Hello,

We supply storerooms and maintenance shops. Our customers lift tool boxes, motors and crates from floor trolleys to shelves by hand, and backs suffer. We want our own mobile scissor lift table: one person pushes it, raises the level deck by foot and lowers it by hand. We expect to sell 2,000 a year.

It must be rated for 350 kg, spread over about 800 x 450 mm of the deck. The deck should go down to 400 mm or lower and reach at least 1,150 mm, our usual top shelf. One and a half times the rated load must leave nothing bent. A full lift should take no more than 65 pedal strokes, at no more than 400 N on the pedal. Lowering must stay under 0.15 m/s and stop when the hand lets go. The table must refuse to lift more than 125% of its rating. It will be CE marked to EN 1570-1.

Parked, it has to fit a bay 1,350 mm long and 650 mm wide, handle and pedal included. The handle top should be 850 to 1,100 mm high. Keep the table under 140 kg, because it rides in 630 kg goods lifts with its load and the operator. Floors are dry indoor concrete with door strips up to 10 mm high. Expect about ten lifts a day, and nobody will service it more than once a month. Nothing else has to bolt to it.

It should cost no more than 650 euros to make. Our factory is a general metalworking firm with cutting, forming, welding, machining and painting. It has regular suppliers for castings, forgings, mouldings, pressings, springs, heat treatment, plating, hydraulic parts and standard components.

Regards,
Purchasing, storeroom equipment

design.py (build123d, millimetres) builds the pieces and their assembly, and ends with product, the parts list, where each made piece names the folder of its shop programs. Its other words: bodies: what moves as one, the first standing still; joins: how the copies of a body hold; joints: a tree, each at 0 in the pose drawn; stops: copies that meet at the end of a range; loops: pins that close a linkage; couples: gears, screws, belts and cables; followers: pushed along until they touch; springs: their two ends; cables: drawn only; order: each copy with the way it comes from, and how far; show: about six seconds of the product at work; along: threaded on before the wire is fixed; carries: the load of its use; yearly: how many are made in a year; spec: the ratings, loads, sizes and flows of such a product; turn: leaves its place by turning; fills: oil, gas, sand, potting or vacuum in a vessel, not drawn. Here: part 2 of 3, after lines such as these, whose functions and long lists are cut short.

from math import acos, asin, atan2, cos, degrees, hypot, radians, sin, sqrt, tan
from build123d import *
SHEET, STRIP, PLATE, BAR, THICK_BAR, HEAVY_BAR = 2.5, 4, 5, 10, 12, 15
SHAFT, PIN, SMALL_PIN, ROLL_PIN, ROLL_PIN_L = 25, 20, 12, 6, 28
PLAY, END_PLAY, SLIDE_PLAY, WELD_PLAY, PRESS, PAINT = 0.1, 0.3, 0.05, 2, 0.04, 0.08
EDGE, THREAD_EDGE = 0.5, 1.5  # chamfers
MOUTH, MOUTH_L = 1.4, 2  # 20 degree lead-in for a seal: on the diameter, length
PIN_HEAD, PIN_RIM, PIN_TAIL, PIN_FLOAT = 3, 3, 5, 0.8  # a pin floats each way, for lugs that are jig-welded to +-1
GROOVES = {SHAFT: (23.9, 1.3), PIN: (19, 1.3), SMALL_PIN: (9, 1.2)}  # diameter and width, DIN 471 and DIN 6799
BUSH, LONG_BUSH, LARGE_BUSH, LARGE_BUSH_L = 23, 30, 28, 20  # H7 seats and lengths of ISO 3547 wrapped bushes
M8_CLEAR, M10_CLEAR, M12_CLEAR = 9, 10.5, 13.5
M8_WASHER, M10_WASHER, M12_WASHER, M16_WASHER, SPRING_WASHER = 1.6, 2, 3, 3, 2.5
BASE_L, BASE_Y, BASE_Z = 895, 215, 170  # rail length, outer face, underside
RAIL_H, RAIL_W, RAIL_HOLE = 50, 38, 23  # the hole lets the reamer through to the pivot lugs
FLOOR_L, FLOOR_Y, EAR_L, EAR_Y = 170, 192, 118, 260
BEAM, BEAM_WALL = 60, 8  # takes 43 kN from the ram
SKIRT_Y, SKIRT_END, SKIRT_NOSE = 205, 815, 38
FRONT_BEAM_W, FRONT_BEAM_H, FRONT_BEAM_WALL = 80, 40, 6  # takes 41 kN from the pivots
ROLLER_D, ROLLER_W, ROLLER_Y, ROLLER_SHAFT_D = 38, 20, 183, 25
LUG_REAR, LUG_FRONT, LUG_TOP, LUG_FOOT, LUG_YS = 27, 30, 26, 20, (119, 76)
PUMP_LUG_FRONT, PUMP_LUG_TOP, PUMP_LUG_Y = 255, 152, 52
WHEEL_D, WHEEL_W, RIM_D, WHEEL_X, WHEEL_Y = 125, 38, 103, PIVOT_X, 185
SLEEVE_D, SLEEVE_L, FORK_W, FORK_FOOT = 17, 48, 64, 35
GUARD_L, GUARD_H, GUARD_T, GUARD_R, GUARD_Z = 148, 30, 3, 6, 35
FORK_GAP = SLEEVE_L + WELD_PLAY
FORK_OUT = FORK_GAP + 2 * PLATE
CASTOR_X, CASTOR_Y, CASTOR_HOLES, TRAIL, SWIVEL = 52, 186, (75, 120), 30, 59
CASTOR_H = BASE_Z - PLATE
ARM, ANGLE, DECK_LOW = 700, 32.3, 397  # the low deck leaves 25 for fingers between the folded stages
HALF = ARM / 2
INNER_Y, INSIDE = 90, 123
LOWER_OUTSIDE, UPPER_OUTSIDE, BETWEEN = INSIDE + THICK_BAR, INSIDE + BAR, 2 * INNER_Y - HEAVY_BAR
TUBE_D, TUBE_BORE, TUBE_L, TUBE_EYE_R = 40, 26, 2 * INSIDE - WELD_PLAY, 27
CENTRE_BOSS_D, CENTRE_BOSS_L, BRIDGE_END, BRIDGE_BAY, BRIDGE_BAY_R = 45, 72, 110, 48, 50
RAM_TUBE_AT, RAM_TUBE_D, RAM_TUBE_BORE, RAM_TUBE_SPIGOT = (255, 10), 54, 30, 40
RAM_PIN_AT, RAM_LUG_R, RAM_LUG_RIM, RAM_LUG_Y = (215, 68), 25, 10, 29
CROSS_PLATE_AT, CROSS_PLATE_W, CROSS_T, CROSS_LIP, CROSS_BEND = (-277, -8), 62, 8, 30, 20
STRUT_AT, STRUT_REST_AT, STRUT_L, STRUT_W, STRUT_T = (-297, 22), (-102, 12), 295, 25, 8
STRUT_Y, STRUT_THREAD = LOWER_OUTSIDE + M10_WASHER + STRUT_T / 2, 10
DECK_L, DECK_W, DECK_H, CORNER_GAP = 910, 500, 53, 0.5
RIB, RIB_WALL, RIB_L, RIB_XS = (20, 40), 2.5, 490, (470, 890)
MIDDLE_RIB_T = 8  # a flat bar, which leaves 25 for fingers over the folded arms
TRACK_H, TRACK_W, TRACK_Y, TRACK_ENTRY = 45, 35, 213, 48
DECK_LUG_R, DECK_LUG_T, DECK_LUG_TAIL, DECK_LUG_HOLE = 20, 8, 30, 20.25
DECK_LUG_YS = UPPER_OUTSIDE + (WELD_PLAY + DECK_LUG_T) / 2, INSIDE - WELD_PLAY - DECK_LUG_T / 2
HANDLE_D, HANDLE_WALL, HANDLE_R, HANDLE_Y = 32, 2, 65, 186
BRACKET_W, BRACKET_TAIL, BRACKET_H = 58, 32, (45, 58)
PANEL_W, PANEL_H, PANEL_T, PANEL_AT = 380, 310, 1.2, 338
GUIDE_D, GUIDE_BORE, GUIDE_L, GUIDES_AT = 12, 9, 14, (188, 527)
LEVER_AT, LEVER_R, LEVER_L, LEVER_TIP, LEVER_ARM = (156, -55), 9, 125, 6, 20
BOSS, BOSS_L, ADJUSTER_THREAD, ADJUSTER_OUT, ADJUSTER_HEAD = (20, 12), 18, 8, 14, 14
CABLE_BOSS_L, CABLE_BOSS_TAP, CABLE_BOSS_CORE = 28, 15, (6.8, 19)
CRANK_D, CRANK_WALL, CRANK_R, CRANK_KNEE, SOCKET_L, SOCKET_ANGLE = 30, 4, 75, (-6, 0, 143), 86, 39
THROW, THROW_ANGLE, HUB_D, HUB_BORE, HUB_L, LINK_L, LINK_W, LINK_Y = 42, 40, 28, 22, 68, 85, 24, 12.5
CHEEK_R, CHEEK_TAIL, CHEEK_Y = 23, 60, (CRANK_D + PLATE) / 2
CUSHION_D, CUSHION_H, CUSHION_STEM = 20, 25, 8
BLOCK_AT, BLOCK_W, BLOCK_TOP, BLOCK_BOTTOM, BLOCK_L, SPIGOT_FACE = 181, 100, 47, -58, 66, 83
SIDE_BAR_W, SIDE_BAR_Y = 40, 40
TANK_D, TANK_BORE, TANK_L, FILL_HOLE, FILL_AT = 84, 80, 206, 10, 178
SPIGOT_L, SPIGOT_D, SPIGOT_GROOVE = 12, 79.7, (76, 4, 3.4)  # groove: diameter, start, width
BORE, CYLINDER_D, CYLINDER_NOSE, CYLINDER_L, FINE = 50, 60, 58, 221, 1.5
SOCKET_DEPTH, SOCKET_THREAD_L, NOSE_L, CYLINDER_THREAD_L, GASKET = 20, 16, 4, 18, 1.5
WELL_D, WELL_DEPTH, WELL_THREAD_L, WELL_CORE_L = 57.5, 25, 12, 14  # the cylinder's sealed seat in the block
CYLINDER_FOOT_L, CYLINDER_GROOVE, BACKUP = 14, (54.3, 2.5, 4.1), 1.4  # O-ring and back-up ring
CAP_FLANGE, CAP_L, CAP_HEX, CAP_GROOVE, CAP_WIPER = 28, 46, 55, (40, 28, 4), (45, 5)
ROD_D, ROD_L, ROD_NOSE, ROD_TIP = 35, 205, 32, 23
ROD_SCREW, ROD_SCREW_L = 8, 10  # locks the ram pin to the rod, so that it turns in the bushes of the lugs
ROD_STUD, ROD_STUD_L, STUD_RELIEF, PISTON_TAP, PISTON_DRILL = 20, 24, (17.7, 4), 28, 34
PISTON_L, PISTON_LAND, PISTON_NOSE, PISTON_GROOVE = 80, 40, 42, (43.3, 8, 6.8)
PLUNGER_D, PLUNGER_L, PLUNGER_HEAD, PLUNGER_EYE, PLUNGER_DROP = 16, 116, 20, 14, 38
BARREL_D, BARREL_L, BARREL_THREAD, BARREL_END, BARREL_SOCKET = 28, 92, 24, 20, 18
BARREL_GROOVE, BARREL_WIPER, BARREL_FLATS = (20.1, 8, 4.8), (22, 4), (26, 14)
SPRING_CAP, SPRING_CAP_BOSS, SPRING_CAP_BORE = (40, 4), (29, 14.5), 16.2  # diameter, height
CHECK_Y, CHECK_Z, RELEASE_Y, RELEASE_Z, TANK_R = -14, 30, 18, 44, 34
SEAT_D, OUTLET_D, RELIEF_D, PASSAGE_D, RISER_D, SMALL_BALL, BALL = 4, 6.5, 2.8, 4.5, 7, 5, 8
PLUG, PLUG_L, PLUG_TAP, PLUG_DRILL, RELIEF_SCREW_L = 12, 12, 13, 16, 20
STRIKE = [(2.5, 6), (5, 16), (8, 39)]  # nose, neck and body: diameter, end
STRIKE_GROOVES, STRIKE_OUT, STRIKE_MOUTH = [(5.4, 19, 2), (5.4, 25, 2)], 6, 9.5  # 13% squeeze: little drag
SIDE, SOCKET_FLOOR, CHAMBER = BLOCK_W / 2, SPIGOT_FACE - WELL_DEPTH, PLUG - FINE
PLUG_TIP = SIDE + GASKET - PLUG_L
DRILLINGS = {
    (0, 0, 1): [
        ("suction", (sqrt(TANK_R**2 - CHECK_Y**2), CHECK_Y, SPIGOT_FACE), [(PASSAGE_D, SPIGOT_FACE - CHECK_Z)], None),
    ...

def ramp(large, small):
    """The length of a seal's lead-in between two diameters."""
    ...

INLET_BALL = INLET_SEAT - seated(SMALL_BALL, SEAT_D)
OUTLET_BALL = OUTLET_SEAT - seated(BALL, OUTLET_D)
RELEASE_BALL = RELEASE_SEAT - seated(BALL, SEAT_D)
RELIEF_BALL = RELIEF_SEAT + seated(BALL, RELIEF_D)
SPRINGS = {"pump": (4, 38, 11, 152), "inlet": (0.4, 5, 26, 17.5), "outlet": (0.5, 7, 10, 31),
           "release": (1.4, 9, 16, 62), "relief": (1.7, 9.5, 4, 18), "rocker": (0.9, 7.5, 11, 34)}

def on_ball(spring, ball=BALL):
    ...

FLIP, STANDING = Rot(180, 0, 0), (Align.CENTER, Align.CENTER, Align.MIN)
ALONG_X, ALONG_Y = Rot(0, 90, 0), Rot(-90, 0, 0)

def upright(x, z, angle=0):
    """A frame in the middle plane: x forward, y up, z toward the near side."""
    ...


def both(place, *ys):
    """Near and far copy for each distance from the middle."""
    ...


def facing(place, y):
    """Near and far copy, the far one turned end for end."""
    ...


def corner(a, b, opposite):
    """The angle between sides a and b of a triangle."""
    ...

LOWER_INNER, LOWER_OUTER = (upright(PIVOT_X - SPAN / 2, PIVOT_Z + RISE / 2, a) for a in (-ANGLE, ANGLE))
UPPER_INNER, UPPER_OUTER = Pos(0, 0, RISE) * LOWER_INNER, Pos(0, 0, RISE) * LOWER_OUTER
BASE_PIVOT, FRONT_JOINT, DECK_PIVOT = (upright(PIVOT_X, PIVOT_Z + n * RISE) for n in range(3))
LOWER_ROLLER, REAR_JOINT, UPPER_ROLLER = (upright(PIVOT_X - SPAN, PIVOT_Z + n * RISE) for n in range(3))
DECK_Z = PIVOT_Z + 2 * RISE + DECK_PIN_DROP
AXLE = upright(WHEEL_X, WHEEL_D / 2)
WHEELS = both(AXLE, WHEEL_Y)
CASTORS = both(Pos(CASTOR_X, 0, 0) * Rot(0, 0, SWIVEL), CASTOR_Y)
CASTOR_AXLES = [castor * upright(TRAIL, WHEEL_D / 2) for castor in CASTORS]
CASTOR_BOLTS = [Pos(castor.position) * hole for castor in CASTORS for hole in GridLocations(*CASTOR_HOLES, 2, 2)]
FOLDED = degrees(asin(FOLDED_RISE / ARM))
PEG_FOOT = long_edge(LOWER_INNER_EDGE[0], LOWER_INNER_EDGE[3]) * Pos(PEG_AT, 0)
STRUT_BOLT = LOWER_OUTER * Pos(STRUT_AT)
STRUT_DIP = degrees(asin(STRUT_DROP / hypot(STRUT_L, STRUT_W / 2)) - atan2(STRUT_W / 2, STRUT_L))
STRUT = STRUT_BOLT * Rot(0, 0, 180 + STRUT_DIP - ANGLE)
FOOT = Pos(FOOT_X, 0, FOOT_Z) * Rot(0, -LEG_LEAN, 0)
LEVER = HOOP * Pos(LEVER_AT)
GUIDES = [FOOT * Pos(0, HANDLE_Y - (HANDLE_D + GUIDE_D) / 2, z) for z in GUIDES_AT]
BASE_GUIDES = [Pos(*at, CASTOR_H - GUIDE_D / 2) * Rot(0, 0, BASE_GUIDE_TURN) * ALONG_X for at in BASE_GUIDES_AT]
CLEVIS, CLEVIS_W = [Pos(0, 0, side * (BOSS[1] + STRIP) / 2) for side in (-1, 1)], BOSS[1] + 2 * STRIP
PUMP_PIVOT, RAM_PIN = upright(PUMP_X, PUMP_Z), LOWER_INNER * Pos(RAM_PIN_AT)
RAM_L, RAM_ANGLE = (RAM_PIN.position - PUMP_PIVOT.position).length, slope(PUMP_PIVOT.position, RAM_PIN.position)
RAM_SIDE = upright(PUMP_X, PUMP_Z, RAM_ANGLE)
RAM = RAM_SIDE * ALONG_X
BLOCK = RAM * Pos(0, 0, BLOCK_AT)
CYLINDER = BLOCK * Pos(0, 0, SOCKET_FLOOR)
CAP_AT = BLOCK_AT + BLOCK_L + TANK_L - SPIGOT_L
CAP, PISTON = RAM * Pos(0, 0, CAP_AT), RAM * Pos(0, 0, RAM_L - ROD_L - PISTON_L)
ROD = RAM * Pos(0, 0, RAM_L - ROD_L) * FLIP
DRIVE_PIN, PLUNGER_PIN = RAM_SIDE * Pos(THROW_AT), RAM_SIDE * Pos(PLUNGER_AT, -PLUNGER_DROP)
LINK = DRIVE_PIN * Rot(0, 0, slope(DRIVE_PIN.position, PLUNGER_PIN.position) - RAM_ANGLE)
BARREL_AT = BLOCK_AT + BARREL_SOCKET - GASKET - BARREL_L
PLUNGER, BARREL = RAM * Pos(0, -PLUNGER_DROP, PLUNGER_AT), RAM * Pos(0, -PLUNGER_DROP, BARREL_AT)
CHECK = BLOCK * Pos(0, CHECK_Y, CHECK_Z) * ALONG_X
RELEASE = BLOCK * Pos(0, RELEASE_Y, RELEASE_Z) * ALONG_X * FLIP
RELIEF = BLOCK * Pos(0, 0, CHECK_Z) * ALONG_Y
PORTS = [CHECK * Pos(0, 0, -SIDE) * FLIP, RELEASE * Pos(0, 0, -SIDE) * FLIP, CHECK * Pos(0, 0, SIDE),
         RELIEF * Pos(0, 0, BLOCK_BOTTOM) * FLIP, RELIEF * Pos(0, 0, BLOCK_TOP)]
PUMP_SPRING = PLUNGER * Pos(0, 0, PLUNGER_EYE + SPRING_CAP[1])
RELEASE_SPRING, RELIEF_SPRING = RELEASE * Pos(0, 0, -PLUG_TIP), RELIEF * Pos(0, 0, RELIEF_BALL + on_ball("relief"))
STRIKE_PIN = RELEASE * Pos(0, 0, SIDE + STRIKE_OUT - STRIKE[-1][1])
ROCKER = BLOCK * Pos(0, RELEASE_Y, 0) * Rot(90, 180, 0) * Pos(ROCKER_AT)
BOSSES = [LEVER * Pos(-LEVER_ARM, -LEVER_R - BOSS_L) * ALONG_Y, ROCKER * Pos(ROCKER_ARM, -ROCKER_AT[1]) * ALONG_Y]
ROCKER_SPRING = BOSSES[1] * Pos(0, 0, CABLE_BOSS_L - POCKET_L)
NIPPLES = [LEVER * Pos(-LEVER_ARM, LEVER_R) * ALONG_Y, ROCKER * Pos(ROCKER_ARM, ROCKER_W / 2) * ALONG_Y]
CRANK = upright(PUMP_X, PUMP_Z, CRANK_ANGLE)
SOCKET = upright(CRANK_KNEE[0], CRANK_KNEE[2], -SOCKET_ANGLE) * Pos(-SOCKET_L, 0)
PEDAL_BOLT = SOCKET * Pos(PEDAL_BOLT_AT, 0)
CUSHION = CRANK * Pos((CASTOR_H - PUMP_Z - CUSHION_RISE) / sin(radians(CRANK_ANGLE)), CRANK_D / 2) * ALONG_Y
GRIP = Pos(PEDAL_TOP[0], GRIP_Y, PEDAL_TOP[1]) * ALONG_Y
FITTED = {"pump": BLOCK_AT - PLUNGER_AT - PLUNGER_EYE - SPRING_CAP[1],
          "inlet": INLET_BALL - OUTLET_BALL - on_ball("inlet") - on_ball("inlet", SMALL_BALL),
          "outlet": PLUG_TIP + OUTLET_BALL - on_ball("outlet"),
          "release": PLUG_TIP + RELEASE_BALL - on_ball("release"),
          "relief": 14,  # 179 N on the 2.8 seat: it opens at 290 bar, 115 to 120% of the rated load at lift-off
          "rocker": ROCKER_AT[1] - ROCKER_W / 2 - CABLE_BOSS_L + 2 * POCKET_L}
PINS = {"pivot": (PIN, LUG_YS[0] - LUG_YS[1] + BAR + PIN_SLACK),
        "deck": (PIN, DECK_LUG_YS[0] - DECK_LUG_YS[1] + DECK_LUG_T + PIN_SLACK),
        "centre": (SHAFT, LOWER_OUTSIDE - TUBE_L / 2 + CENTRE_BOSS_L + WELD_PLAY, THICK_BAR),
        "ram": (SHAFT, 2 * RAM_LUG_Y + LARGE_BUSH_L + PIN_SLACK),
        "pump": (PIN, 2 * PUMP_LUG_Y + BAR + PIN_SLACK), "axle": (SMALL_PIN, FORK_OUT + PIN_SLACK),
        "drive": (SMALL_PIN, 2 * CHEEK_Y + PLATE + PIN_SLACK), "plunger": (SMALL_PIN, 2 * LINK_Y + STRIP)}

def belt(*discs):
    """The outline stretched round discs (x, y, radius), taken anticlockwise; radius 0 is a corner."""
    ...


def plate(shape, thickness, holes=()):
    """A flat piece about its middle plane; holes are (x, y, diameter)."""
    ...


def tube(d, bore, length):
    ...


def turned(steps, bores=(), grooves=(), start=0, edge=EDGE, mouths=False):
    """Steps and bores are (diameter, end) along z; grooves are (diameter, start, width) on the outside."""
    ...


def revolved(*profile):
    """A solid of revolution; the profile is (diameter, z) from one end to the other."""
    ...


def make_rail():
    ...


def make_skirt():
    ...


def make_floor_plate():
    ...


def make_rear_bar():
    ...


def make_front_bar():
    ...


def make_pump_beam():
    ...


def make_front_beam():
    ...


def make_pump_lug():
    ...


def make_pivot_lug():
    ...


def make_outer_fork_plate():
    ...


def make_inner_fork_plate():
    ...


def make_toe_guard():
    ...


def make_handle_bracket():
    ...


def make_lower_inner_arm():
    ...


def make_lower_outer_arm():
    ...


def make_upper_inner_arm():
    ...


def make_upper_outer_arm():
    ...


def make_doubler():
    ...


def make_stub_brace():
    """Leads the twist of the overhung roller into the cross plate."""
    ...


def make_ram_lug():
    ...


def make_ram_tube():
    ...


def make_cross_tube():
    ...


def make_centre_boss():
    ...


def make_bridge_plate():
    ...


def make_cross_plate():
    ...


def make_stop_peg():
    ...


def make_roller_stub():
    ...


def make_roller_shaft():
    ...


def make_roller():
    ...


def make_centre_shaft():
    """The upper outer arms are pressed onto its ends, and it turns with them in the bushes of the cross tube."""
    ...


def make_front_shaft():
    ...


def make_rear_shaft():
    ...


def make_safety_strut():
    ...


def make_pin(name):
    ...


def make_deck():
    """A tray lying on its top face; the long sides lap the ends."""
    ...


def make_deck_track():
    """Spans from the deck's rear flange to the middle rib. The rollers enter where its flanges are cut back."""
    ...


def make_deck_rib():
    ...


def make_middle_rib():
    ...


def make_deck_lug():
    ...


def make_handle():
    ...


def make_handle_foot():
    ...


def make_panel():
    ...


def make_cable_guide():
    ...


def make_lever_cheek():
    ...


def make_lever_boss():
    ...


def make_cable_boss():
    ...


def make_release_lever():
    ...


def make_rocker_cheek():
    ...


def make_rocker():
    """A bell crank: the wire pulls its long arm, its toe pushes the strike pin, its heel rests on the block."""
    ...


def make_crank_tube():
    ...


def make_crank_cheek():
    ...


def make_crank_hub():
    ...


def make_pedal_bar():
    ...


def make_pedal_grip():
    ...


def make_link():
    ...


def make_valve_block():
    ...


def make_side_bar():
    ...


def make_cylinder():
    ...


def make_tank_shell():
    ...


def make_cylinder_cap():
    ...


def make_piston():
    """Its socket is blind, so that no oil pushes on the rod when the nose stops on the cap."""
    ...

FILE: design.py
def make_piston_rod():
    """The nose is thinner than the cap's seals, which pass the cross hole without touching it."""
    d, tip, neck = ROD_D - PLAY, -ROD_L - ROD_TIP, ROD_TIP - ROD_L
    with BuildPart() as piece:
        add(revolved((ROD_NOSE - 2 * EDGE, tip), (ROD_NOSE, tip + EDGE), (ROD_NOSE, neck - ramp(d, ROD_NOSE)),
                     (d, neck), (d, 0), (STUD_RELIEF[0], 0), STUD_RELIEF, (ROD_STUD, STUD_RELIEF[1]),
                     (ROD_STUD, ROD_STUD_L - THREAD_EDGE), (ROD_STUD - 2 * THREAD_EDGE, ROD_STUD_L)))
        with Locations(Pos(0, 0, -ROD_L) * ALONG_X):
            Hole(SHAFT / 2)
        with Locations(Pos(0, 0, tip) * FLIP):
            Hole(ROD_SCREW / 2, ROD_TIP)
    return piece.part


def make_pump_barrel():
    bores = [BARREL_WIPER, (PLUNGER_D, BARREL_GROOVE[1]), (BARREL_GROOVE[0], sum(BARREL_GROOVE[1:])),
             (PLUNGER_D, BARREL_L)]
    with BuildPart() as piece:
        add(turned([(BARREL_D, BARREL_L - BARREL_END), (BARREL_THREAD, BARREL_L - NOSE_L),
                    (BARREL_THREAD - 2, BARREL_L)],
                   bores))
        with BuildSketch():
            Circle(BARREL_D)
            Rectangle(BARREL_FLATS[0], 1.5 * BARREL_D, mode=Mode.SUBTRACT)
        extrude(amount=BARREL_FLATS[1], mode=Mode.SUBTRACT)
    return piece.part


def make_plunger():
    d = PLUNGER_D - SLIDE_PLAY
    with BuildPart() as piece:
        add(revolved((PLUNGER_HEAD - 2 * EDGE, -PLUNGER_EYE), (PLUNGER_HEAD, EDGE - PLUNGER_EYE),
                     (PLUNGER_HEAD, PLUNGER_EYE), (d, PLUNGER_EYE), (d, PLUNGER_L - MOUTH_L), (d - MOUTH, PLUNGER_L)))
        with Locations(ALONG_X):
            Hole(SMALL_PIN / 2)
    return piece.part


def make_spring_cap():
    return turned([SPRING_CAP, SPRING_CAP_BOSS], [(SPRING_CAP_BORE, SPRING_CAP_BOSS[1])])


def make_strike_pin():
    nose, neck, (d, length) = STRIKE
    return turned([nose, neck, (d - SLIDE_PLAY, length)], grooves=STRIKE_GROOVES)


def make_spring(name):
    wire, outer = SPRINGS[name][:2]
    return tube(outer, outer - 2 * wire, FITTED[name])


# ---- Bought parts
def hexagon(flats, height, shank=None, collar=None, bore=0):
    """A hexagon on z = 0 with a shank (diameter, length) below it or a collar (diameter, top) above."""
    with BuildPart() as piece:
        with BuildSketch():
            RegularPolygon(flats / 2, 6, major_radius=False)
        extrude(amount=height)
        for size, way in ((shank, -1), (collar, 1)):
            if size:
                with BuildSketch():
                    Circle(size[0] / 2)
                extrude(amount=way * size[1])
        if bore:
            Hole(bore / 2)
    return piece.part


def make_dome_nut():
    with BuildPart() as piece:
        add(hexagon(18, 9.6, collar=(17, 24)))
        fillet(piece.edges().sort_by(Axis.Z)[-1], 8)
        Hole(PLUG / 2, 14.4)
    return piece.part


def make_set_screw(d, length, socket_depth):
    with BuildPart() as piece:
        add(turned([(d, 0)], start=-length))
        with Locations(FLIP):
            add(hexagon(d / 2, socket_depth), mode=Mode.SUBTRACT)
    return piece.part


def make_o_ring(bore, cord):
    with BuildPart() as piece:
        Torus((bore + cord) / 2, cord / 2)
    return piece.part


def make_backup_ring(d, bore):
    with BuildPart() as piece:
        add(tube(d, bore, BACKUP))
        with Locations(Pos(d / 2, 0, BACKUP / 2) * Rot(45, 0, 0)):  # scarf cut
            Box(d / 2, 0.2, d / 2, mode=Mode.SUBTRACT)
    return piece.part


def make_circlip(d, width):
    with BuildPart() as piece:
        with BuildSketch():
            Circle(GROOVES[d][0] / 2 + width)
            Circle(GROOVES[d][0] / 2, mode=Mode.SUBTRACT)
            Rectangle(d, 1, align=(Align.MIN, Align.CENTER), mode=Mode.SUBTRACT)
        extrude(amount=1.2)
    return piece.part


def make_e_clip():
    with BuildPart() as piece:
        with BuildSketch():
            Circle(18.5 / 2)
            Circle(GROOVES[SMALL_PIN][0] / 2, mode=Mode.SUBTRACT)
            Rectangle(SMALL_PIN, 7.6, align=(Align.MIN, Align.CENTER), mode=Mode.SUBTRACT)
        extrude(amount=1.1)
    return piece.part


def make_cushion():
    with BuildPart() as piece:
        with BuildSketch():
            Circle(CUSHION_D / 2)
        extrude(amount=CUSHION_H - CUSHION_D / 2)
        with Locations((0, 0, CUSHION_H - CUSHION_D / 2)):
            Sphere(CUSHION_D / 2)
        Cylinder(CUSHION_STEM / 2, 4 * CRANK_WALL)
        with Locations(FLIP * Pos(0, 0, CRANK_WALL + 1.3)):  # barb
            Cone(CUSHION_STEM / 2 + 1, CUSHION_STEM / 2 - 1, 6, align=STANDING)
    return piece.part


def make_tyre():
    with BuildPart() as piece:
        Cylinder(WHEEL_D / 2, WHEEL_W)
        fillet(piece.edges().filter_by(GeomType.CIRCLE), 6)
        Hole(RIM_D / 2)
    return piece.part


def make_wheel_centre():
    with BuildPart() as piece:
        Cylinder(RIM_D / 2, WHEEL_W)
        with Locations(Pos(0, 0, 10), FLIP * Pos(0, 0, 10)):
            add(tube(RIM_D - 10, 42, WHEEL_W), mode=Mode.SUBTRACT)
        Hole((SLEEVE_D + PLAY) / 2)
    return piece.part


def make_castor_plate():
    with BuildPart() as piece:
        with BuildSketch():
            RectangleRounded(98, 143, 10)
            with GridLocations(*CASTOR_HOLES, 2, 2):
                Circle(M8_CLEAR / 2, mode=Mode.SUBTRACT)
        extrude(amount=-STRIP)
        add(turned([(30, -24.2), (16, -10), (72, 0)], start=-27))
    return piece.part


def make_castor_fork():
    crown = CASTOR_H - 24
    leg = plate(belt((TRAIL, WHEEL_D / 2, 20), (36, crown + 4, 0), (-36, crown + 4, 0)), PLATE)
    with BuildPart() as piece:
        with BuildSketch(Plane.XY.offset(crown)):
            Circle(38)
            Rectangle(72, FORK_OUT)
            Circle(8.1, mode=Mode.SUBTRACT)
        extrude(amount=14)
        with Locations(*both(upright(0, 0), (FORK_GAP + PLATE) / 2)):
            add(leg)
        with Locations((TRAIL, 0, GUARD_Z)):
            add(make_toe_guard())
        with Locations(upright(TRAIL, WHEEL_D / 2)):
            Cylinder(SLEEVE_D / 2, FORK_OUT + 16)
        with Locations(*facing(upright(TRAIL, WHEEL_D / 2), WHEEL_W / 2 + END_PLAY)):
            add(tube(24, SMALL_PIN, (FORK_GAP - WHEEL_W) / 2))
        with Locations(*facing(upright(TRAIL, WHEEL_D / 2), FORK_OUT / 2 + 7)):
            add(hexagon(19, 6))
    return piece.part


def make_castor_brake():
    with BuildPart() as piece:
        add(plate(belt((0, 0, 13), (-76, 2, 0), (-76, -12, 0)), 3, [(0, 0, SLEEVE_D + PLAY)]))
        with BuildSketch(Plane.XZ.offset(1)):
            with Locations((-56, -12.5)):
                RectangleRounded(44, 28, 3)
        extrude(amount=-3)
    return piece.part


def in_groove(place, groove):
    return place * Pos(0, 0, groove[1] + groove[2] / 2)


def centred(place, length):
    return place * Pos(0, 0, -length / 2)


def copies(piece, places):
    return [place * piece for place in places]


PIN_PLACES = {"pivot": facing(BASE_PIVOT, LUG_YS[1] - BAR / 2 - PIN_FLOAT),
              "deck": facing(DECK_PIVOT, DECK_LUG_YS[1] - DECK_LUG_T / 2 - PIN_FLOAT),
              "centre": facing(LOWER_OUTER * FLIP, LOWER_OUTSIDE), "axle": facing(AXLE * FLIP, BASE_Y + PIN_FLOAT),
              **{name: [centred(place, PINS[name][1] + END_PLAY)] for name, place in {
                  "ram": RAM_PIN, "pump": PUMP_PIVOT, "drive": DRIVE_PIN, "plunger": PLUNGER_PIN}.items()}}
ROLLERS = facing(LOWER_ROLLER, ROLLER_Y) + facing(UPPER_ROLLER, ROLLER_Y)
HANDLE_SEATS = both(FOOT * FLIP * Pos(0, 0, STRIP + M12_WASHER), HANDLE_Y)
SHAFT_ENDS = facing(REAR_JOINT, UPPER_OUTSIDE) + facing(FRONT_JOINT, LOWER_OUTSIDE)
CROSS_TUBES = [REAR_JOINT, FRONT_JOINT, UPPER_INNER]
CENTRE_BOSSES = facing(LOWER_INNER, TUBE_L / 2 - CENTRE_BOSS_L)
LARGE_BUSHES = [*facing(RAM_PIN, RAM_LUG_Y - LARGE_BUSH_L / 2), *CENTRE_BOSSES,
                *[end for place in (LOWER_INNER, *CROSS_TUBES) for end in facing(place * FLIP, TUBE_L / 2)]]


def ring_places(*names):
    return [place * Pos(0, 0, PINS[name][1] + END_PLAY) for name in names for place in PIN_PLACES[name]]


if __name__ == "__main__":
    assembly = Compound(children=[
        *copies(make_rail(), facing(upright(0, BASE_Z + RAIL_H / 2) * FLIP, BASE_Y)),  # Rail
        *copies(make_skirt(), both(upright(0, BASE_Z), SKIRT_Y - BAR / 2)),  # Skirt
        Pos(0, 0, BASE_Z - PLATE / 2) * make_floor_plate(),  # Floor plate-1
        Pos(-PLATE / 2, 0, BASE_Z) * Plane.YZ.location * make_rear_bar(),  # Rear bar-1
        Pos(BASE_L + PLATE / 2, 0, BASE_Z + RAIL_H / 2) * Plane.YZ.location * make_front_bar(),  # Front bar-1
        upright(FLOOR_L + BEAM / 2, BASE_Z - BEAM / 2) * make_pump_beam(),  # Pump beam-1
        upright(WHEEL_X, BASE_Z - FRONT_BEAM_H / 2) * make_front_beam(),  # Front beam-1
        *copies(make_pump_lug(), both(PUMP_PIVOT, PUMP_LUG_Y)),  # Pump lug
        *copies(make_pivot_lug(), both(BASE_PIVOT, *LUG_YS)),  # Pivot lug
        *copies(make_outer_fork_plate(), both(AXLE, WHEEL_Y + (FORK_GAP + PLATE) / 2)),  # Outer fork plate
        *copies(make_inner_fork_plate(), both(AXLE, WHEEL_Y - (FORK_GAP + PLATE) / 2)),  # Inner fork plate
        *copies(make_toe_guard(), facing(Pos(WHEEL_X, 0, GUARD_Z), WHEEL_Y)),  # Toe guard
        *copies(make_handle_bracket(), both(FOOT * Pos(-BRACKET_TAIL, 0) * FLIP, HANDLE_Y)),  # Handle bracket

        *copies(make_tyre(), WHEELS),  # Tyre
        *copies(make_wheel_centre(), WHEELS),  # Wheel centre
        *copies(tube(SLEEVE_D, SMALL_PIN, SLEEVE_L), both(centred(AXLE, SLEEVE_L), WHEEL_Y)),  # Wheel sleeve
        *copies(make_pin("axle"), PIN_PLACES["axle"]),  # Axle pin
        *copies(make_castor_plate(), both(Pos(CASTOR_X, 0, CASTOR_H), CASTOR_Y)),  # Castor plate
        *copies(make_castor_fork(), CASTORS),  # Castor fork
        *copies(make_wheel_centre(), CASTOR_AXLES),  # Castor wheel
        *copies(make_tyre(), CASTOR_AXLES),  # Castor tyre
        *copies(make_castor_brake(), [p * Pos(0, 0, -FORK_OUT / 2 - 5.4) for p in CASTOR_AXLES]),  # Castor brake
        *copies(hexagon(13, 5.3, (8, 25)), [p * Pos(0, 0, BASE_Z + M8_WASHER) for p in CASTOR_BOLTS]),  # Castor bolt
        *copies(tube(16, 8.4, M8_WASHER), [p * Pos(0, 0, BASE_Z) for p in CASTOR_BOLTS]),  # Washer M8
        *copies(tube(16, 8.4, M8_WASHER), [p * Pos(0, 0, CASTOR_H - STRIP) * FLIP for p in CASTOR_BOLTS]),  # Washer M8
        *copies(hexagon(13, 6.8, collar=(12, 9.2), bore=8),
                [*[p * Pos(0, 0, CASTOR_H - STRIP - M8_WASHER) * FLIP for p in CASTOR_BOLTS],
                 PEDAL_BOLT * FLIP * Pos(0, 0, CRANK_D / 2 + M8_WASHER)]),  # Lock nut M8

        *copies(make_lower_inner_arm(), both(LOWER_INNER, INNER_Y)),  # Lower inner arm
        *copies(make_lower_outer_arm(), both(LOWER_OUTER, INSIDE + THICK_BAR / 2)),  # Lower outer arm
        *copies(make_upper_inner_arm(), both(UPPER_INNER, INNER_Y)),  # Upper inner arm
        *copies(make_upper_outer_arm(), both(UPPER_OUTER, INSIDE + BAR / 2)),  # Upper outer arm
        *copies(make_doubler(), both(LOWER_INNER * Pos(HALF, 0), INNER_Y + HEAVY_BAR)),  # Doubler
        LOWER_INNER * Pos(RAM_TUBE_AT) * make_ram_tube(),  # Ram tube-1
        *copies(make_ram_lug(), both(LOWER_INNER, RAM_LUG_Y)),  # Ram lug
        *copies(make_centre_boss(), CENTRE_BOSSES),  # Centre boss
        LOWER_INNER * ALONG_Y * make_bridge_plate(),  # Bridge plate-1
        *copies(make_cross_tube(), [centred(p, TUBE_L) for p in CROSS_TUBES]),  # Cross tube
        LOWER_OUTER * Pos(CROSS_PLATE_AT) * make_cross_plate(),  # Cross plate-1
        *copies(make_stub_brace(), both(LOWER_OUTER * Pos(-HALF, 0), INSIDE - THICK_BAR / 2)),  # Stub brace
        *copies(make_stop_peg(), both(LOWER_INNER * PEG_FOOT * ALONG_Y, INNER_Y)),  # Stop peg
        *copies(make_roller_stub(), facing(LOWER_ROLLER, INSIDE - THICK_BAR)),  # Roller stub
        UPPER_ROLLER * make_roller_shaft(),  # Roller shaft-1
        *copies(make_roller(), [p * Pos(0, 0, END_PLAY / 2) for p in ROLLERS]),  # Roller
        *copies(tube(BUSH, PIN, ROLLER_W), [p * Pos(0, 0, END_PLAY / 2) for p in ROLLERS]),  # Roller bush
        UPPER_OUTER * make_centre_shaft(),  # Centre shaft-1
        REAR_JOINT * make_rear_shaft(),  # Rear shaft-1
        FRONT_JOINT * make_front_shaft(),  # Front shaft-1
        *copies(tube(30, 17, M16_WASHER), SHAFT_ENDS),  # Washer M16
        *copies(hexagon(24, 14.8, collar=(22, 19.6), bore=16),
                [p * Pos(0, 0, M16_WASHER) for p in SHAFT_ENDS]),  # Lock nut M16
        *copies(make_pin("pivot"), PIN_PLACES["pivot"]),  # Pivot pin
        *copies(make_pin("deck"), PIN_PLACES["deck"]),  # Deck pin
        *copies(make_pin("pump"), PIN_PLACES["pump"]),  # Pump pin
        *copies(make_pin("centre"), PIN_PLACES["centre"]),  # Centre pin
        *copies(make_pin("ram"), PIN_PLACES["ram"]),  # Ram pin
        *copies(make_circlip(PIN, 2.6), [*[p * Pos(0, 0, ROLLER_W + END_PLAY) for p in ROLLERS],
                                         *ring_places("pivot", "deck", "pump"),
                                         *facing(UPPER_OUTER, UPPER_OUTSIDE + END_PLAY)]),  # Circlip
        *copies(make_circlip(SHAFT, 3), ring_places("centre", "ram")),  # Large circlip
        *copies(tube(LARGE_BUSH, SHAFT, LARGE_BUSH_L), LARGE_BUSHES),  # Large bush
        *copies(tube(BUSH, PIN, LONG_BUSH),
                facing(BASE_PIVOT, BETWEEN / 2) + facing(CRANK * FLIP, HUB_L / 2)),  # Long bush
        *copies(tube(BUSH, PIN, BAR), facing(DECK_PIVOT, INSIDE)),  # Short bush
        *copies(tube(ROLL_PIN, 3.6, ROLL_PIN_L), facing(LOWER_OUTER * Pos(STRUT_REST_AT), INSIDE)),  # Roll pin
        *copies(make_safety_strut(), both(STRUT, STRUT_Y)),  # Safety strut
        *copies(hexagon(16, 6.4, (10, 40)), facing(STRUT_BOLT, STRUT_Y + STRUT_T / 2 + END_PLAY)),  # Strut bolt
        *copies(tube(20, M10_CLEAR, M10_WASHER), facing(STRUT_BOLT, LOWER_OUTSIDE)),  # Washer M10
        *copies(hexagon(16, 8.4, collar=(15, 11.4), bore=10), facing(STRUT_BOLT * FLIP, INSIDE)),  # Lock nut M10

        Pos(DECK_L / 2, 0, DECK_Z) * FLIP * make_deck(),  # Deck-1
        *copies(make_deck_track(),
                facing(upright(SHEET, DECK_Z - SHEET - TRACK_H / 2) * FLIP, TRACK_Y)),  # Deck track
        Pos(RIB_XS[0], 0, DECK_Z - SHEET - MIDDLE_RIB_T / 2) * make_middle_rib(),  # Middle rib-1
        upright(RIB_XS[1], DECK_Z - SHEET - RIB[1] / 2) * make_deck_rib(),  # Deck rib-1
        *copies(make_deck_lug(), both(DECK_PIVOT, *DECK_LUG_YS)),  # Deck lug

        FOOT * make_handle(),  # Handle-1
        *copies(make_handle_foot(), both(FOOT, HANDLE_Y)),  # Handle foot
        *copies(tube(37, 13, M12_WASHER), both(FOOT * FLIP * Pos(0, 0, STRIP), HANDLE_Y)),  # Washer M12
        *copies(tube(21.1, 12.2, SPRING_WASHER), HANDLE_SEATS),  # Spring washer
        *copies(hexagon(18, 7.5, (12, 25)), [p * Pos(0, 0, SPRING_WASHER) for p in HANDLE_SEATS]),  # Handle bolt
        FOOT * Pos((HANDLE_D + PANEL_T) / 2, 0, PANEL_AT) * Plane.YZ.location * make_panel(),  # Panel-1
        *copies(make_cable_guide(), [centred(p, GUIDE_L) for p in GUIDES]),  # Cable guide
        *copies(make_cable_guide(), [centred(p, GUIDE_L) for p in BASE_GUIDES]),  # Base cable guide
        *copies(make_lever_cheek(), [LEVER * p for p in CLEVIS]),  # Lever cheek
        LEVER * make_release_lever(),  # Release lever-1
        *copies(make_rocker_cheek(), [ROCKER * p for p in CLEVIS]),  # Rocker cheek
        ROCKER * make_rocker(),  # Rocker-1
        ROCKER_SPRING * make_spring("rocker"),  # Rocker spring-1
        *copies(tube(ROLL_PIN, 3.6, CLEVIS_W), [centred(p, CLEVIS_W) for p in (LEVER, ROCKER)]),  # Short roll pin
        BOSSES[0] * make_lever_boss(),  # Lever boss-1
        BOSSES[1] * make_cable_boss(),  # Cable boss-1
        *copies(hexagon(10, ADJUSTER_HEAD, (8, 25), bore=3),
                [p * FLIP * Pos(0, 0, ADJUSTER_OUT) for p in BOSSES]),  # Cable adjuster
        *copies(hexagon(13, 4, bore=8), [p * FLIP * Pos(0, 0, M8_WASHER) for p in BOSSES]),  # Adjuster nut
        *copies(tube(7, 2.1, 7), NIPPLES),  # Cable nipple

        CRANK * make_crank_tube(),  # Crank tube-1
        *copies(make_crank_cheek(), both(CRANK, CHEEK_Y)),  # Crank cheek
        centred(CRANK, HUB_L) * make_crank_hub(),  # Crank hub-1
        CUSHION * make_cushion(),  # Cushion-1
        SOCKET * make_pedal_bar(),  # Pedal bar-1
        GRIP * make_pedal_grip(),  # Pedal grip-1
        PEDAL_BOLT * Pos(0, 0, CRANK_D / 2 + M8_WASHER) * hexagon(13, 5.3, (8, 45)),  # Pedal bolt-1
        *copies(tube(16, 8.4, M8_WASHER), facing(PEDAL_BOLT, CRANK_D / 2) + [p * FLIP for p in BOSSES]),  # Washer M8
        *copies(make_link(), both(LINK, LINK_Y)),  # Link
        centred(DRIVE_PIN, PLUNGER_HEAD) * tube(18, SMALL_PIN, PLUNGER_HEAD),  # Link spacer-1
        *copies(make_pin("drive"), PIN_PLACES["drive"]),  # Drive pin
        *copies(make_pin("plunger"), PIN_PLACES["plunger"]),  # Plunger pin
        *copies(make_e_clip(), ring_places("axle", "drive", "plunger")),  # E-clip

        BLOCK * make_valve_block(),  # Valve block-1
        *copies(make_side_bar(), both(RAM_SIDE, SIDE_BAR_Y)),  # Side bar
        CYLINDER * make_cylinder(),  # Cylinder-1
        in_groove(CYLINDER * Pos(0, 0, -BACKUP / 2), CYLINDER_GROOVE) * make_o_ring(54, 2),  # Cylinder O-ring-1
        CYLINDER * Pos(0, 0, sum(CYLINDER_GROOVE[1:]) - BACKUP)
        * make_backup_ring(WELL_D, CYLINDER_GROOVE[0]),  # Cylinder back-up-1
        BLOCK * Pos(0, 0, BLOCK_L) * make_tank_shell(),  # Tank shell-1
        BLOCK * Pos(0, TANK_D / 2, BLOCK_L + FILL_AT) * ALONG_Y
        * turned([(12, -2.5), (FILL_HOLE + 0.4, 0), (16, 4)], start=-5),  # Filler plug-1
        CAP * make_cylinder_cap(),  # Cylinder cap-1
        *copies(make_o_ring(76, 2.5),
                [in_groove(p, SPIGOT_GROOVE) for p in (BLOCK * Pos(0, 0, SPIGOT_FACE) * FLIP, CAP)]),  # Tank O-ring
        in_groove(CAP, CAP_GROOVE) * make_o_ring(34.5, 3),  # Rod O-ring-1
        CAP * Pos(0, 0, CAP_L) * FLIP * tube(CAP_WIPER[0], ROD_D - PLAY, CAP_WIPER[1]),  # Rod wiper-1
        ROD * make_piston_rod(),  # Piston rod-1
        PISTON * make_piston(),  # Piston-1
        in_groove(PISTON * Pos(0, 0, -BACKUP / 2), PISTON_GROOVE) * make_o_ring(42.5, 4),  # Piston seal-1
        PISTON * Pos(0, 0, sum(PISTON_GROOVE[1:]) - BACKUP)
        * make_backup_ring(BORE, PISTON_GROOVE[0]),  # Piston back-up-1
        RAM * Pos(0, 0, RAM_L + (SHAFT - PLAY) / 2 + ROD_SCREW_L)
        * make_set_screw(ROD_SCREW, ROD_SCREW_L, 5),  # Rod screw-1
        BARREL * make_pump_barrel(),  # Pump barrel-1
        BARREL * Pos(0, 0, BARREL_L) * tube(22, 16.2, GASKET),  # Barrel washer-1
        in_groove(BARREL * Pos(0, 0, BACKUP / 2), BARREL_GROOVE) * make_o_ring(15.5, 2.5),  # Plunger seal-1
        BARREL * Pos(0, 0, BARREL_GROOVE[1]) * make_backup_ring(BARREL_GROOVE[0], PLUNGER_D),  # Plunger back-up-1
        BARREL * tube(BARREL_WIPER[0], PLUNGER_D - SLIDE_PLAY, BARREL_WIPER[1]),  # Plunger wiper-1
        PLUNGER * make_plunger(),  # Plunger-1
        PLUNGER * Pos(0, 0, PLUNGER_EYE) * make_spring_cap(),  # Spring cap-1
        PUMP_SPRING * make_spring("pump"),  # Pump spring-1
        CHECK * Pos(0, 0, INLET_BALL) * Sphere(SMALL_BALL / 2),  # Inlet ball-1
        CHECK * Pos(0, 0, OUTLET_BALL) * Sphere(BALL / 2),  # Outlet ball-1
        RELEASE * Pos(0, 0, RELEASE_BALL) * Sphere(BALL / 2),  # Release ball-1
        RELIEF * Pos(0, 0, RELIEF_BALL) * Sphere(BALL / 2),  # Relief ball-1
        CHECK * Pos(0, 0, OUTLET_BALL + on_ball("inlet")) * make_spring("inlet"),  # Inlet spring-1
        CHECK * Pos(0, 0, -PLUG_TIP) * make_spring("outlet"),  # Outlet spring-1
        RELEASE_SPRING * make_spring("release"),  # Release spring-1
        RELIEF_SPRING * make_spring("relief"),  # Relief spring-1
        RELIEF_SPRING * Pos(0, 0, FITTED["relief"] + RELIEF_SCREW_L)
        * make_set_screw(PLUG, RELIEF_SCREW_L, 8),  # Relief screw-1
        *copies(tube(18, 12.2, GASKET), PORTS),  # Sealing washer
        *copies(hexagon(13, 9, (PLUG, PLUG_L), (17, 3)), [p * Pos(0, 0, GASKET) for p in PORTS[:4]]),  # Screw plug
        PORTS[4] * Pos(0, 0, GASKET) * make_dome_nut(),  # Relief cover-1
        BLOCK * Pos(0, RELEASE_Y, SOCKET_FLOOR) * hexagon(10, 22, (8, 8), bore=3),  # Descent valve-1
        STRIKE_PIN * make_strike_pin(),  # Strike pin-1
        *copies(make_o_ring(5.3, 1.5),
                [in_groove(STRIKE_PIN, groove) for groove in STRIKE_GROOVES]),  # Strike pin O-ring
    ])


# ---- Travels: 57 pedal strokes move the ram 109 and raise the loaded deck from 397 to 1300
LIFT_LOW = FOLDED - ANGLE
RAM_OUT = CAP_AT + SOCKET_DEPTH + ROD_L
LUG_REACH, PUMP_REACH = ((p.position - BASE_PIVOT.position).length for p in (RAM_PIN, PUMP_PIVOT))
LIFT_HIGH = corner(LUG_REACH, PUMP_REACH, RAM_OUT) - corner(LUG_REACH, PUMP_REACH, RAM_L)
PLUNGER_IN = BARREL_AT - SPRING_CAP_BOSS[1] - PLUNGER_EYE
PEDAL_SWING = (THROW_ANGLE + degrees(atan2(PLUNGER_IN, PLUNGER_DROP))
               - corner(THROW, hypot(PLUNGER_IN, PLUNGER_DROP), LINK_L))
LEVER_DIP, LEVER_GAP = LEVER_R - LEVER_TIP, -LEVER_AT[1] - HANDLE_D / 2 - LEVER_TIP
LEVER_SWING = degrees(asin(LEVER_GAP / hypot(LEVER_L, LEVER_DIP)) + atan2(LEVER_DIP, LEVER_L))
TO_REST = Vector(STRUT_REST_AT) - Vector(STRUT_AT)
STRUT_LIE = degrees(atan2(TO_REST.Y, TO_REST.X) + asin((STRUT_W + ROLL_PIN) / 2 / TO_REST.length))
STRUT_SWING = 180 + STRUT_DIP - ANGLE - STRUT_LIE
STOWED = {"near strut": STRUT_SWING, "far strut": STRUT_SWING}

# ---- Product
S235, S355, C45, CRMO = "mild steel S235", "structural steel S355", "steel C45", "alloy steel 42CrMo4"
S420 = "structural steel S420"  # where local peaks reach 390 MPa at 1.5 times the rated load
ORANGE, BLACK, CREAM, ZINC = "#e8590c paint", "#161616 paint", "#ddd8b8 paint", "zinc steel"
WHEEL = "polyurethane wheel 125 x 38 on two ball bearings, with axle sleeve, 250 kg"
CASTOR = "swivel castor 125 x 38 with side brake and toe guard, holes 120 x 75, 250 kg"
UP, DOWN, NEAR, FAR, REAR, FRONT = (0, 0, 1), (0, 0, -1), (0, -1, 0), (0, 1, 0), (-1, 0, 0), (1, 0, 0)
RATED, RATED_BAR, RELIEF_BAR = 3430, 255, 290  # at lift-off, with friction and the give of the scissors
SIDES = [(1, "near"), (2, "far")]


def made(material, finish, *names):
    return {name: {"folder": name.lower().replace(" ", "_"), "material": material, "finish": finish} for name in names}


def bought(name, material, finish, **more):
    return {"bought": name, "material": material, "finish": finish, **more}


def screw_thread(male, d, pitch, start, end, origin=(0, 0, 0), axis=UP):
    start, end = (Vector(origin) + Vector(axis) * z for z in (start, end))
    return {"male": male, "d": d, "pitch": pitch, "from": start, "to": end}


def of(name, *numbers):
    """Copies of a piece; both of a pair if no number is given."""
    return [f"{name}-{n}" for n in numbers or (1, 2)]


def join(kind, first, second):
    """Joins copies pair by pair; the shorter list repeats."""
    return [[first[n % len(first)], second[n % len(second)], kind] for n in range(max(len(first), len(second)))]


def way(place, x=0, y=0, z=1):
    return (place * Pos(x, y, z)).position - place.position


def joint(name, kind, on, moves, place, axis=FAR, **more):
    return {"name": name, "type": kind, "on": on, "moves": moves, "at": place.position, "axis": axis, **more}


def stop(name, at, *between):
    return {"joint": name, "at": at, "between": between}


def sprung(name, first, second, place):
    return {"copy": f"{name.capitalize()} spring-1", "from": [first, place.position],
            "to": [second, (place * Pos(0, 0, FITTED[name])).position]}


def put(direction, travel, *names):
    """One step for each copy, or list of copies, that comes from this direction."""
    return [{"put": [name] if isinstance(name, str) else name, "from": direction, "travel": travel} for name in names]


def led(path, *names):
    return [{"put": [name], "path": path} for name in names]


def from_sides(travel, *pairs):
    """Near and far copies go on from outside; from inside if the travel is negative."""
    near, far = (NEAR, FAR) if travel > 0 else (FAR, NEAR)
    return [step for a, b in pairs for step in put(near, abs(travel), a) + put(far, abs(travel), b)]


def group(name, first, *steps):
    return {"group": name, "steps": [{"put": [first]}, *steps]}


AHEAD, ASTERN, ABOVE, BELOW = way(RAM), -way(RAM), way(RELIEF), -way(RELIEF)
SHEATH_ENDS = [(boss * Pos(0, 0, -ADJUSTER_OUT - ADJUSTER_HEAD)).position for boss in BOSSES]
SHEATH = [["base", SHEATH_ENDS[0], -way(BOSSES[0])],
          *[["base", guide.position, -way(FOOT)] for guide in reversed(GUIDES)],
          ["base", (-88, 152, 270), (0, -0.25, -1)],
          *[["base", guide.position, way(guide)] for guide in BASE_GUIDES],
          ["base", (FLOOR_L + BEAM / 2, -85, 96), FRONT],
          ["pump", SHEATH_ENDS[1], AHEAD]]
PUMP_STROKES = [step for lift in (LIFT_LOW / 2, 0, LIFT_HIGH) for step in (
    {"move": {"pedal": PEDAL_SWING - 3, "lift": lift}, "seconds": 0.6},
    {"move": {"pedal": 0, "lift": lift}, "seconds": 0.3})]

PIECES = {
    **made(S235, ORANGE, "Rear bar", "Toe guard", "Deck", "Deck track", "Middle rib", "Deck rib", "Deck lug"),
    **made(S420, ORANGE, "Rail", "Pump beam", "Pump lug"),
    **made(S355, ORANGE, "Skirt", "Floor plate", "Front beam", "Pivot lug",
           "Front bar", "Outer fork plate", "Inner fork plate", "Handle bracket",
           "Crank tube", "Crank cheek", "Crank hub"),
    **made(S355, BLACK, "Lower inner arm", "Lower outer arm", "Upper inner arm", "Upper outer arm", "Doubler",
           "Ram tube", "Ram lug", "Centre boss", "Bridge plate", "Cross tube", "Roller stub", "Roller shaft",
           "Stub brace", "Safety strut", "Valve block", "Side bar", "Cross plate"),
    **made(S235, BLACK, "Stop peg", "Release lever", "Rocker cheek", "Cable boss", "Tank shell"),
    **made(S235, CREAM, "Handle", "Handle foot", "Panel", "Cable guide", "Lever cheek", "Lever boss"),
    "Base cable guide": {"folder": "cable_guide", "material": S235, "finish": ORANGE},
    **made(S235, ZINC, "Link", "Rocker", "Spring cap"),
    **made(S355, "chrome", "Pedal bar"),
    **made(S355, "steel", "Cylinder"),
    **made("rubber NBR", "black rubber", "Pedal grip"),
    **made("ductile iron", "steel", "Piston"),

    **made(C45, ZINC, "Axle pin", "Deck pin", "Drive pin", "Plunger pin", "Roller"),
    **made("bolt steel 23MnB4", ZINC, "Pivot pin"),
    **made(CRMO, ZINC, "Pump pin", "Ram pin", "Front shaft", "Rear shaft"),  # quenched and tempered bar
    **made(CRMO, "blackened steel", "Centre shaft", "Centre pin"),
    **made(C45, "blackened steel", "Cylinder cap", "Pump barrel"),
    **made(C45, "chrome", "Piston rod", "Plunger", "Strike pin"),
    **made("spring steel", "steel", *[f"{name.capitalize()} spring" for name in SPRINGS]),
    "Tyre": bought(WHEEL, "rubber PU", "#8c1220 plastic", grams=170),
    "Wheel centre": bought(WHEEL, "PA6", "black plastic", grams=350),
    "Wheel sleeve": bought(WHEEL, S235, ZINC),
    "Castor plate": bought(CASTOR, S235, ZINC, grams=500),
    "Castor fork": bought(CASTOR, S235, "#77786c paint", grams=900),
    "Castor wheel": bought(CASTOR, "PA6", "black plastic", grams=350),
    "Castor tyre": bought(CASTOR, "rubber PU", "#8c1220 plastic", grams=170),
    "Castor brake": bought(CASTOR, S235, ZINC),
    **{name: bought(f"wrapped plain bush ISO 3547 {size}, steel-backed bronze and PTFE", S235, "bronze")
       for name, size in {"Large bush": "25 x 28 x 20", "Long bush": "20 x 23 x 30", "Roller bush": "20 x 23 x 20",
                          "Short bush": "20 x 23 x 10"}.items()},
    "Link spacer": bought("sintered bush ISO 2795 12 x 18 x 20", "sintered bronze", "bronze"),
    "Circlip": bought("circlip DIN 471 20 x 1.2", "spring steel", "blackened steel"),
    "Large circlip": bought("circlip DIN 471 25 x 1.2", "spring steel", "blackened steel"),
    "E-clip": {"bought": "DIN6799 9"},
    "Roll pin": bought("slotted pin ISO 8752 6 x 28", "spring steel", "steel"),
    "Short roll pin": bought("slotted pin ISO 8752 6 x 20", "spring steel", "steel"),
    "Cable adjuster": bought("Bowden cable adjuster M8 x 25", S235, ZINC,
                             threads=[screw_thread(True, 8, 1.25, 0, -25)]),
    "Cable nipple": bought("crimp nipple for 2 mm wire", "brass C260", "brass"),
    "Cushion": bought("push-in rubber buffer 20 x 25", "rubber NR", "black rubber"),
    "Filler plug": bought("rubber oil filler plug 10, NBR", "rubber NBR", "black rubber"),
    "Rod wiper": bought("wiper ring 35 x 45 x 5, NBR", "rubber NBR", "black rubber"),
    "Plunger wiper": bought("wiper ring 16 x 22 x 4, NBR", "rubber NBR", "black rubber"),
    "Piston back-up": bought("split back-up ring 43.3 x 50 x 1.4, PTFE", "PTFE", "white plastic", flexible=True),
    "Plunger back-up": bought("split back-up ring 16 x 20.1 x 1.4, PTFE", "PTFE", "white plastic", flexible=True),
    "Cylinder back-up": bought("split back-up ring 54.3 x 57.5 x 1.4, PTFE", "PTFE", "white plastic", flexible=True),
    "Barrel washer": bought("copper sealing ring DIN 7603 16 x 22 x 1.5", "copper", "copper"),
    "Sealing washer": bought("copper sealing ring DIN 7603 12 x 18 x 1.5", "copper", "copper"),
    "Screw plug": bought("hexagon screw plug DIN 910 M12 x 1.5", S235, ZINC,
                         threads=[screw_thread(True, PLUG, FINE, 0, -PLUG_L)]),
    "Descent valve": bought("screw-in flow regulator M8 x 1, 1.2 l/min, 400 bar", C45, "steel",
                            threads=[screw_thread(True, 8, 1, 0, -8)]),
    **{name: bought(f"ORING {size}", "rubber NBR", "black rubber") for name, size in {
        "Tank O-ring": "76x2.5", "Rod O-ring": "34.5x3", "Piston seal": "42.5x4", "Cylinder O-ring": "54x2",
        "Plunger seal": "15.5x2.5", "Strike pin O-ring": "5.3x1.5"}.items()},
    **{name: {"bought": size} for name, size in {
        "Castor bolt": "ISO4017 M8x25", "Pedal bolt": "ISO4017 M8x45", "Strut bolt": "ISO4017 M10x40",
        "Handle bolt": "ISO4017 M12x25", "Adjuster nut": "ISO4035 M8", "Relief screw": "ISO4026 M12x20",
        "Relief cover": "DIN1587 M12", "Inlet ball": "BALL 5", "Outlet ball": "BALL 8", "Release ball": "BALL 8",
        "Relief ball": "BALL 8", "Rod screw": "ISO4026 M8x10"}.items()},
    **{f"Washer M{d}": {"bought": f"ISO7089 M{d}"} for d in (8, 10, 16)},
    "Spring washer": bought("spring washer DIN 127 B 12", "spring steel", ZINC),
    "Washer M12": bought("large washer ISO 7093 13 x 37 x 3", S235, ZINC),
    **{f"Lock nut M{d}": {"bought": f"ISO7040 M{d}"} for d in (8, 10, 16)},
}
PIECES["Valve block"]["threads"] = [
    screw_thread(False, CYLINDER_D, FINE, SPIGOT_FACE, SPIGOT_FACE - WELL_THREAD_L),
    *[screw_thread(False, thread[0], thread[1], 0, -thread[2], mouth, face)
      for face, drillings in DRILLINGS.items() for _, mouth, _, thread in drillings if thread]]
PIECES["Cylinder"]["threads"] = [
    screw_thread(True, CYLINDER_D, FINE, CYLINDER_FOOT_L, CYLINDER_FOOT_L + CYLINDER_THREAD_L),
    screw_thread(True, CYLINDER_D, FINE, CYLINDER_L - NOSE_L, CYLINDER_L - NOSE_L - CYLINDER_THREAD_L)]
PIECES["Lever boss"]["threads"] = [screw_thread(False, ADJUSTER_THREAD, 1.25, 0, BOSS_L)]
PIECES["Cable boss"]["threads"] = [screw_thread(False, ADJUSTER_THREAD, 1.25, 0, CABLE_BOSS_TAP)]
PIECES["Piston"]["threads"] = [screw_thread(False, ROD_STUD, FINE, PISTON_L, PISTON_L - PISTON_TAP)]
PIECES["Piston rod"]["threads"] = [screw_thread(True, ROD_STUD, FINE, ROD_STUD_L, STUD_RELIEF[1]),
                                   screw_thread(False, ROD_SCREW, 1.25, -ROD_L - ROD_TIP, -ROD_L - SHAFT / 2)]
PIECES["Cylinder cap"]["threads"] = [screw_thread(False, CYLINDER_D, FINE, 0, SOCKET_THREAD_L)]
PIECES["Pump barrel"]["threads"] = [screw_thread(True, BARREL_THREAD, FINE, BARREL_L - NOSE_L, BARREL_L - BARREL_END)]

product = {
    "name": "Mobile double scissor lift table, 350 kg",
    "yearly": 2000,
    "pieces": PIECES,
    "bodies": {
        "base": of("Rail"),
        "lower inner": [*of("Lower inner arm"), *of("Doubler"), "Ram tube-1", *of("Ram lug"), *of("Centre boss"),
                        "Bridge plate-1", "Cross tube-1", *of("Stop peg"), *of("Long bush"),
                        *of("Large bush", *range(1, 9))],
        "lower outer": [*of("Lower outer arm"), "Cross plate-1", *of("Stub brace"), *of("Roller stub"), *of("Circlip"),
                        *of("Centre pin"), *of("Large circlip"), *of("Roll pin"), *of("Strut bolt"), *of("Washer M10"),
                        *of("Lock nut M10"), "Front shaft-1", *of("Washer M16", 3, 4), *of("Lock nut M16", 3, 4)],
        "upper inner": [*of("Upper inner arm"), *of("Cross tube", 2, 3), "Roller shaft-1",
                        *of("Large bush", 9, 10, 11, 12), *of("Circlip", 3, 4)],
        "upper outer": [*of("Upper outer arm"), *of("Short bush"), "Centre shaft-1", *of("Circlip", 10, 11),
                        "Rear shaft-1", *of("Washer M16"), *of("Lock nut M16")],
        "deck": ["Deck-1", *of("Deck track"), "Middle rib-1", "Deck rib-1", *of("Deck lug", 1, 2, 3, 4), *of("Deck pin"),
                 *of("Circlip", 7, 8)],
        **{f"roller {n}": of("Roller", n) + of("Roller bush", n) for n in (1, 2, 3, 4)},
        **{f"{side} {body}": [f"{name}-{n}" for name in names] for n, side in SIDES for body, names in {
            "strut": ["Safety strut"], "wheel": ["Wheel centre", "Tyre"], "castor": ["Castor fork"],
            "castor wheel": ["Castor wheel", "Castor tyre"], "brake": ["Castor brake"]}.items()},
        "pump": ["Valve block-1", *of("Side bar"), *of("Rocker cheek"), "Cable boss-1", "Cable adjuster-2",
                 "Adjuster nut-2", "Washer M8-20", "Short roll pin-2",
                 "Cylinder-1", "Cylinder O-ring-1", "Cylinder back-up-1",
                 "Tank shell-1", "Filler plug-1", "Cylinder cap-1", *of("Tank O-ring"), "Rod O-ring-1", "Rod wiper-1",
                 "Pump barrel-1", "Barrel washer-1", "Plunger seal-1", "Plunger back-up-1", "Plunger wiper-1",
                 "Inlet ball-1", "Outlet ball-1", "Relief ball-1", "Relief screw-1", "Relief cover-1",
                 "Inlet spring-1", "Outlet spring-1", "Release spring-1", "Relief spring-1", "Rocker spring-1",
                 *of("Sealing washer", 1, 2, 3, 4, 5), *of("Screw plug", 1, 2, 3, 4), "Descent valve-1"],
        "rod": ["Piston rod-1", "Piston-1", "Piston seal-1", "Piston back-up-1", "Ram pin-1", "Large circlip-3",
                "Rod screw-1"],
        "pedal": ["Crank tube-1", *of("Crank cheek"), "Crank hub-1", *of("Long bush", 3, 4), "Cushion-1", "Pedal bar-1",
                  "Pedal grip-1", "Pedal bolt-1", *of("Washer M8", 17, 18), "Lock nut M8-9", "Drive pin-1", "E-clip-3",
                  "Link spacer-1"],
        "links": of("Link"),
        "plunger": ["Plunger-1", "Spring cap-1", "Pump spring-1", "Plunger pin-1", "E-clip-4"],
        "lever": ["Release lever-1", "Cable nipple-1"],  # both nipples are crimped on the wire
        "rocker": ["Rocker-1", "Cable nipple-2"],
        "strike pin": ["Strike pin-1", *of("Strike pin O-ring")],
        "release ball": ["Release ball-1"],
    },
